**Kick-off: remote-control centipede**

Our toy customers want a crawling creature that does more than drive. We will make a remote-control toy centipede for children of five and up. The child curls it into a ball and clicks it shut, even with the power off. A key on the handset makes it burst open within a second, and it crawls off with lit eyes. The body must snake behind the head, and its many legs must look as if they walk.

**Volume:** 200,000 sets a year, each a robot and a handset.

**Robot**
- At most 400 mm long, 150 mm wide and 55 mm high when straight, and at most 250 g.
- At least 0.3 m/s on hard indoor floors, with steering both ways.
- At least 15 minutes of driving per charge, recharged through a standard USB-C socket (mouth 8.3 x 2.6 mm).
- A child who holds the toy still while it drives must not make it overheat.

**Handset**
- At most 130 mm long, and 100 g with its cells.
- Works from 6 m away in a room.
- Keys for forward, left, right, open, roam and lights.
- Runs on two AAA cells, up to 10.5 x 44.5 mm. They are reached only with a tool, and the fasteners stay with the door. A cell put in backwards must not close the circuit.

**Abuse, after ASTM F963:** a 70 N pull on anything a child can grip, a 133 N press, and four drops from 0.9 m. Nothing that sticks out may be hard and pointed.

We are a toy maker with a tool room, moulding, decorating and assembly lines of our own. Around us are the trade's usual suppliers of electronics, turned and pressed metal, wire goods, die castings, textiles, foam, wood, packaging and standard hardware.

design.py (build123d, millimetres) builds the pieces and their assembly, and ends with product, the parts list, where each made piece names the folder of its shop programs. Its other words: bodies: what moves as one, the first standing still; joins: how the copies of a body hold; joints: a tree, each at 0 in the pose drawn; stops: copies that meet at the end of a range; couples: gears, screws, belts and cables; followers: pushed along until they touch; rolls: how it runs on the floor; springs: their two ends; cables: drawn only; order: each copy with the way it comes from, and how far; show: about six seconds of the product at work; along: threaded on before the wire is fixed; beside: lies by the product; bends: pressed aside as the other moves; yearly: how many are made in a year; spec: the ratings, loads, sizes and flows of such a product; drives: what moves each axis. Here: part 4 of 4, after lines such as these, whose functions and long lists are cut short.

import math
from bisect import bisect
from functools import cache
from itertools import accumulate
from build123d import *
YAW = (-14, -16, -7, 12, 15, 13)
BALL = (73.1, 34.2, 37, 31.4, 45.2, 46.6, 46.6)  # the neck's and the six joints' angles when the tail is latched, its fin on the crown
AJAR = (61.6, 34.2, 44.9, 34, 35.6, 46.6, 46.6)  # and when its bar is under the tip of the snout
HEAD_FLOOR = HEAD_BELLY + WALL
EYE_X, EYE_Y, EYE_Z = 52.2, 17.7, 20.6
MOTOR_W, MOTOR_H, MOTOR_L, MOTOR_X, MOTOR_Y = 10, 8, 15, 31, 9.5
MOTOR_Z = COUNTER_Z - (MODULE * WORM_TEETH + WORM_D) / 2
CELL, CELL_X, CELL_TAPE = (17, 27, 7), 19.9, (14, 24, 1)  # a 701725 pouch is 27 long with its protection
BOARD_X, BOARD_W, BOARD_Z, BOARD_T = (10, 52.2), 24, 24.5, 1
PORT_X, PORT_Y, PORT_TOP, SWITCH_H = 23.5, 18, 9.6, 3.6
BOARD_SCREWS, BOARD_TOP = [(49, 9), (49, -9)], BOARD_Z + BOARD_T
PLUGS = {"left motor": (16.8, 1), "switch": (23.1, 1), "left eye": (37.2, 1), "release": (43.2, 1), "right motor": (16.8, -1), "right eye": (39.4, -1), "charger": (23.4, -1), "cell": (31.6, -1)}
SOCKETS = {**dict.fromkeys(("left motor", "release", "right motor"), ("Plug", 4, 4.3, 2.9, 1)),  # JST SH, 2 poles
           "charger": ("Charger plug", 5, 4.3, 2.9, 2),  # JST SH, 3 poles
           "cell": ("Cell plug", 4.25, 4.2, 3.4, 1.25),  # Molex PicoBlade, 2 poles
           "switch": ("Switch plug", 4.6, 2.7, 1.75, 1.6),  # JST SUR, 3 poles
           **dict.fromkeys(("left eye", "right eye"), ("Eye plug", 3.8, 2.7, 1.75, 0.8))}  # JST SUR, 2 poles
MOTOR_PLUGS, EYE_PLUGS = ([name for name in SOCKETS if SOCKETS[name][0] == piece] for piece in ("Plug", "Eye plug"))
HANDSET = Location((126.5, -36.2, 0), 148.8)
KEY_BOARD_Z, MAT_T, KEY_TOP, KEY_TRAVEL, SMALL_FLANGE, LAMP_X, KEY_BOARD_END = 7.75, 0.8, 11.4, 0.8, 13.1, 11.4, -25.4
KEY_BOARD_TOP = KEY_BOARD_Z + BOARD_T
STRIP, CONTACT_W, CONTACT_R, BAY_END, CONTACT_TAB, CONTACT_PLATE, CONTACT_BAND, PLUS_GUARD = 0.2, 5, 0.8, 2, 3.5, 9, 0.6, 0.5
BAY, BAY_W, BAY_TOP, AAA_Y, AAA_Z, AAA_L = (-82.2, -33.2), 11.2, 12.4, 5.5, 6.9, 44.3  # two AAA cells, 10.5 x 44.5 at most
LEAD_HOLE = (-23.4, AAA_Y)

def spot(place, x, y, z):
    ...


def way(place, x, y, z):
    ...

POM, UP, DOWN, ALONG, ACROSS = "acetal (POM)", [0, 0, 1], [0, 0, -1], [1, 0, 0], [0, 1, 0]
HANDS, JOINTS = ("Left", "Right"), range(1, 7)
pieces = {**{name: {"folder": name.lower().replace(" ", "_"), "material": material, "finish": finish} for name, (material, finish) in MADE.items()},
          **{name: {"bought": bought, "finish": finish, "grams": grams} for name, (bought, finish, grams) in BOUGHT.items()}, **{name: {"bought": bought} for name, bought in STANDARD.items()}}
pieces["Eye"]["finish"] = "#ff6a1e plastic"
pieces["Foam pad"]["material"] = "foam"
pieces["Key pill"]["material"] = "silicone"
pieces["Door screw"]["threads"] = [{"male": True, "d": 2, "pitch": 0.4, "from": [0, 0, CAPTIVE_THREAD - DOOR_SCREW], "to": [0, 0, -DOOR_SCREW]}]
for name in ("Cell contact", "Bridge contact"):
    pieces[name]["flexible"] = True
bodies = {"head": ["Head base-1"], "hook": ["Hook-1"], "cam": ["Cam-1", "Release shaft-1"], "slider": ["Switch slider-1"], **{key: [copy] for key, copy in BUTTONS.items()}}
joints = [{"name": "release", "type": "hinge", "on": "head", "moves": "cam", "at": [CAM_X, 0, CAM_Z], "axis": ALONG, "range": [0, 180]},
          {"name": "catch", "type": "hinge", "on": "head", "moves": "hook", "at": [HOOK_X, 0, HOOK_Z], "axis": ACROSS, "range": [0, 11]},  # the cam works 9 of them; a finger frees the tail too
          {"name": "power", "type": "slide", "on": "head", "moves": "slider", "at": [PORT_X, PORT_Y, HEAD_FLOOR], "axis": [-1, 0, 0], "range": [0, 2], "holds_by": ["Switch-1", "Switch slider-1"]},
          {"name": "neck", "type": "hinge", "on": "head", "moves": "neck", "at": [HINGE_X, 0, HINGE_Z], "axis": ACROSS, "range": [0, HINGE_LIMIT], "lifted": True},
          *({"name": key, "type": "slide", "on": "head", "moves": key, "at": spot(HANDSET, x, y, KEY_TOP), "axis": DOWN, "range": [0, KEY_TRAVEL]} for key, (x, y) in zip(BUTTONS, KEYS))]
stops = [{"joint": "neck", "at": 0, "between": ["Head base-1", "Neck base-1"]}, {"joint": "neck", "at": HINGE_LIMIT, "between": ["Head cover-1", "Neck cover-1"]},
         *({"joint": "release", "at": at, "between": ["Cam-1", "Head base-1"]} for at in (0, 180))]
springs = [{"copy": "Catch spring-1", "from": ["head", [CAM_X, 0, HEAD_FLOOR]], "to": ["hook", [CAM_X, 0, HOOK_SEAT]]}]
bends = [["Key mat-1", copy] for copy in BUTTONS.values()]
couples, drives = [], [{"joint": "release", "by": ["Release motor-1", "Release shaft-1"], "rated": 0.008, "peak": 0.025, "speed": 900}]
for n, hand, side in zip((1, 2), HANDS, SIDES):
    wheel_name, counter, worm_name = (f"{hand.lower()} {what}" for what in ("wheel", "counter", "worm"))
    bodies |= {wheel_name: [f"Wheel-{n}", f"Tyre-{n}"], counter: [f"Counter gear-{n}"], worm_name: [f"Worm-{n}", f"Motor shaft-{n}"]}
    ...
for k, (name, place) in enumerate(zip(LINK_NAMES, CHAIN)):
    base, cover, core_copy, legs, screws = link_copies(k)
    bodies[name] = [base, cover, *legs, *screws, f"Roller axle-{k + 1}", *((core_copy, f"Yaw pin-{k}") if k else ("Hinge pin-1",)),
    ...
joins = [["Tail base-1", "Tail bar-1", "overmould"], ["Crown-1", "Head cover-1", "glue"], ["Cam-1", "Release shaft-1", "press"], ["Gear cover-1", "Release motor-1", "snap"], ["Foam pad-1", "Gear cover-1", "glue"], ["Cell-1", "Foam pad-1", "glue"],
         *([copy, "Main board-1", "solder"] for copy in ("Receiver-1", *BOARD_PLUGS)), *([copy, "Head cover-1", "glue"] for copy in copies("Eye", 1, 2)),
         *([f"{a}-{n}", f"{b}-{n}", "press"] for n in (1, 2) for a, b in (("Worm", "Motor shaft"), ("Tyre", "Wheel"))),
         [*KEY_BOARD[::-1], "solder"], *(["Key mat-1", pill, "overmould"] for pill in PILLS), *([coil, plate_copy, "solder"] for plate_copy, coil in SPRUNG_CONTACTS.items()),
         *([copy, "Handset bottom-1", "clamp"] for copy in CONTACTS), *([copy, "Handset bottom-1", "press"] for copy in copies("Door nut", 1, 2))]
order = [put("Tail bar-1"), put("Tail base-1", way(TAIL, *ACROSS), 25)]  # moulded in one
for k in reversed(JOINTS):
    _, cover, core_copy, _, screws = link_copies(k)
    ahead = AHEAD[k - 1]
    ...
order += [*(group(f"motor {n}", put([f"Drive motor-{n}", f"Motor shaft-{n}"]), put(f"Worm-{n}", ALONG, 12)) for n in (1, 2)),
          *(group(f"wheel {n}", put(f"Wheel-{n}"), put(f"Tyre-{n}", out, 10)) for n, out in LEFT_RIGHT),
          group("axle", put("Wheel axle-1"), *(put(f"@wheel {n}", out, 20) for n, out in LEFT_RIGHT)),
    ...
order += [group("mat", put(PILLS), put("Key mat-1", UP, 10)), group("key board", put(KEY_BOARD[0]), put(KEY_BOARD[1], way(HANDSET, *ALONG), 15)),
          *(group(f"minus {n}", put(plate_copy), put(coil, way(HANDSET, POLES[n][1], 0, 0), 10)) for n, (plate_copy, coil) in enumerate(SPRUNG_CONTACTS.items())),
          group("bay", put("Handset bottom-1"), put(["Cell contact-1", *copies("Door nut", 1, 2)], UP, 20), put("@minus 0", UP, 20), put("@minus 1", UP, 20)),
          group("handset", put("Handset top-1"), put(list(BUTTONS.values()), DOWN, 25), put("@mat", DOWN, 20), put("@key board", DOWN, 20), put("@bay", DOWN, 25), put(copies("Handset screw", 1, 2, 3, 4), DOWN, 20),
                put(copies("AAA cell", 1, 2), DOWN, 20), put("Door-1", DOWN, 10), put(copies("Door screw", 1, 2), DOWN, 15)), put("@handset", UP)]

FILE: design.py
def pole_x(name, pole):
    """Where a wire leaves its plug; the middle one of three poles is empty."""
    return PLUGS[name][0] + pole * SOCKETS[name][-1] / 2


def lead(name, pole, *points):
    """One of two wires from a plug on the main board, through points on the left side, to its terminal."""
    side, high, fine = PLUGS[name][1], SOCKETS[name][3], name in ("switch", *EYE_PLUGS)  # 32 AWG in the SUR plugs, else 30 AWG
    run = [((pole_x(name, pole), BOARD_W / 2 + 1.6, BOARD_TOP + high / 2), ACROSS), *points]
    return {"d": 0.4 if fine else 0.6, "finish": "red plastic" if (pole == side) != ("eye" in name) else "black plastic", "through": [["head", [p[0], side * p[1], p[2]], [d[0], side * d[1], d[2]]] for p, d in run]}


# Supply: one rail, 3.0 to 4.2 V and 1 A at most, from the protected cell through a transistor (AO3401A) that the slide switch works. The slide switch cuts all drives.
# The USB-C socket gives 5 V, 0.1 A to the charger (MCP73831). It shuts that transistor, so that the charge ends, and the eyes glow from it until the cell is full.
# Wheel motors, 0.45 A stalled: a DRV8837 bridge each, by the plugs "left motor" and "right motor", with a shunt of 0.33 ohm. The controller stops a motor that takes over 0.3 A for a second.
# Release motor, 0.3 A for 0.3 s while the wheels rest: a third bridge, by "release". Eyes, 9 mA each: the controller's output, by "left eye" and "right eye".
# The receiver is soldered to the board and feeds the controller. Motors, eyes, switch, charger and cell each have a plug that fits no other's socket.
# Handset: 3 V from two AAA cells, by two wires from the contacts to its board, which pulses the infrared lamp with 55 mA.
cables = []
for pole in (1, -1):
    x, turn, level = lambda name, k=pole: pole_x(name, k), BOARD_TOP - 1.1, BOARD_TOP + 5.7 + 0.4 * pole
    for hand in ("left", "right"):
        at = x(f"{hand} eye")  # a loop over the board lets the head's cover lift 35 mm, to reach the eyes' plugs
        slack = [((at - 1.8, 15.8, 28.4), [-1, 0, 1]), ((at - 3.6, 13.2, 30.4), [0, -1, 0.2]), ((at - 3.6, 6.6, level), [0, -1, 0]), ((at - 1, 4, level), ALONG), ((at + 1.6, 6.6, level), ACROSS), ((at + 1.6, 13, 30.2), [0, 1, -0.3])]
        cables += [lead(f"{hand} motor", pole, ((x("left motor"), 16.2, turn), DOWN), ((16.8 + 0.35 * pole, 17, 11.5), DOWN), ((16.8 + 0.35 * pole, MOTOR_Y + MOTOR_W / 2, MOTOR_Z), [0, -1, 0])),
                   lead(f"{hand} eye", pole, *slack, ((at + 3.4, 17.8 - pole / 4, 25.4), [0.6, 0.35, -1]), ((EYE_X - 4, EYE_Y - 1.27 * pole, EYE_Z), ALONG))]
    cables += [lead("switch", pole, ((x("switch"), 16.2, turn), DOWN), ((PORT_X - 1 + pole, PORT_Y, HEAD_FLOOR + SWITCH_H + 2.4), DOWN)),
               lead("charger", pole, ((x("charger"), 16.2, turn), DOWN), ((PORT_X + pole, PORT_Y, PORT_TOP + 1), DOWN)),
               lead("cell", pole, ((x("cell") - 2, 16.2, 25.4), [-1, 0, -1]), ((26.8 + pole / 2, 16.4, 21.6), [-0.2, 0, -1]), ((26.4 + pole / 2, CELL[1] / 2, 18.8), [0, -1, 0])),
               lead("release", pole, ((x("release") + 1.1, 16.4, 23), [0.4, 0, -1]), ((45.5 + 0.4 * pole, 13, 18.6), [0, -1, 0]), ((45.5 + 0.4 * pole, MOTOR_W / 2, 18.6), [0, -1, 0])),
               {"d": 1, "finish": "red plastic" if pole > 0 else "black plastic", "through": [["head", spot(HANDSET, BAY[1] + BAY_END + STRIP, pole * AAA_Y, 12.2), way(HANDSET, *ALONG)],
                ["head", spot(HANDSET, LEAD_HOLE[0] - 3.45, pole * AAA_Y, 12.2), way(HANDSET, *ALONG)], ["head", spot(HANDSET, LEAD_HOLE[0], pole * AAA_Y, KEY_BOARD_TOP), DOWN],
                ["head", spot(HANDSET, LEAD_HOLE[0], pole * AAA_Y, KEY_BOARD_Z), DOWN]]}]


def bent(angles):
    return {f"yaw {k}": angle - drawn for k, angle, drawn in zip(JOINTS, angles, YAW)}


def curled(angles):
    return {"neck": angles[0], **{f"curl {k}": angles[k] for k in JOINTS}}


product = {
    "name": "Remote-control centipede", "yearly": 200000, "pieces": pieces, "bodies": bodies, "joins": joins, "joints": joints, "stops": stops, "couples": couples, "drives": drives, "springs": springs,
    "followers": [{"joint": "catch", "between": ["Hook-1", "Cam-1"], "toward": -1}], "bends": bends,
    "rolls": {"along": ALONG, "wheels": [["left wheel", "Tyre-1"], ["right wheel", "Tyre-2"]]},  # the rollers roll too, each along its own link
    "beside": ["Handset bottom-1"],
    "cables": cables, "order": order,
    "show": [{"move": {**bent([0] * 6), "roll": -120, "release": 180}, "seconds": 1}, {"move": curled(AJAR), "seconds": 1.2}, {"move": curled(BALL), "seconds": 0.3}, {"move": {"release": 0}, "seconds": 0.3},
             {"move": {"open key": KEY_TRAVEL, "release": 180}, "light": True, "seconds": 0.4}, {"move": curled(AJAR), "seconds": 0.1}, {"move": {**curled([0] * 7), "open key": 0}, "seconds": 0.4},
             {"move": {**bent((14, 16, 7, -12, -15, -13)), "roll": -80, "release": 0, "drive key": KEY_TRAVEL}, "seconds": 0.8},
             {"move": {**bent((-16, -7, 12, 15, 7, -12)), "roll": -40}, "seconds": 0.9}, {"move": {**bent(YAW), "roll": 0, "drive key": 0}, "seconds": 0.8}],
    "spec": {"grams": 268, "volts": 3.7, "watts": 2.4},  # an estimate: robot 200, handset 45, its cells 23
}
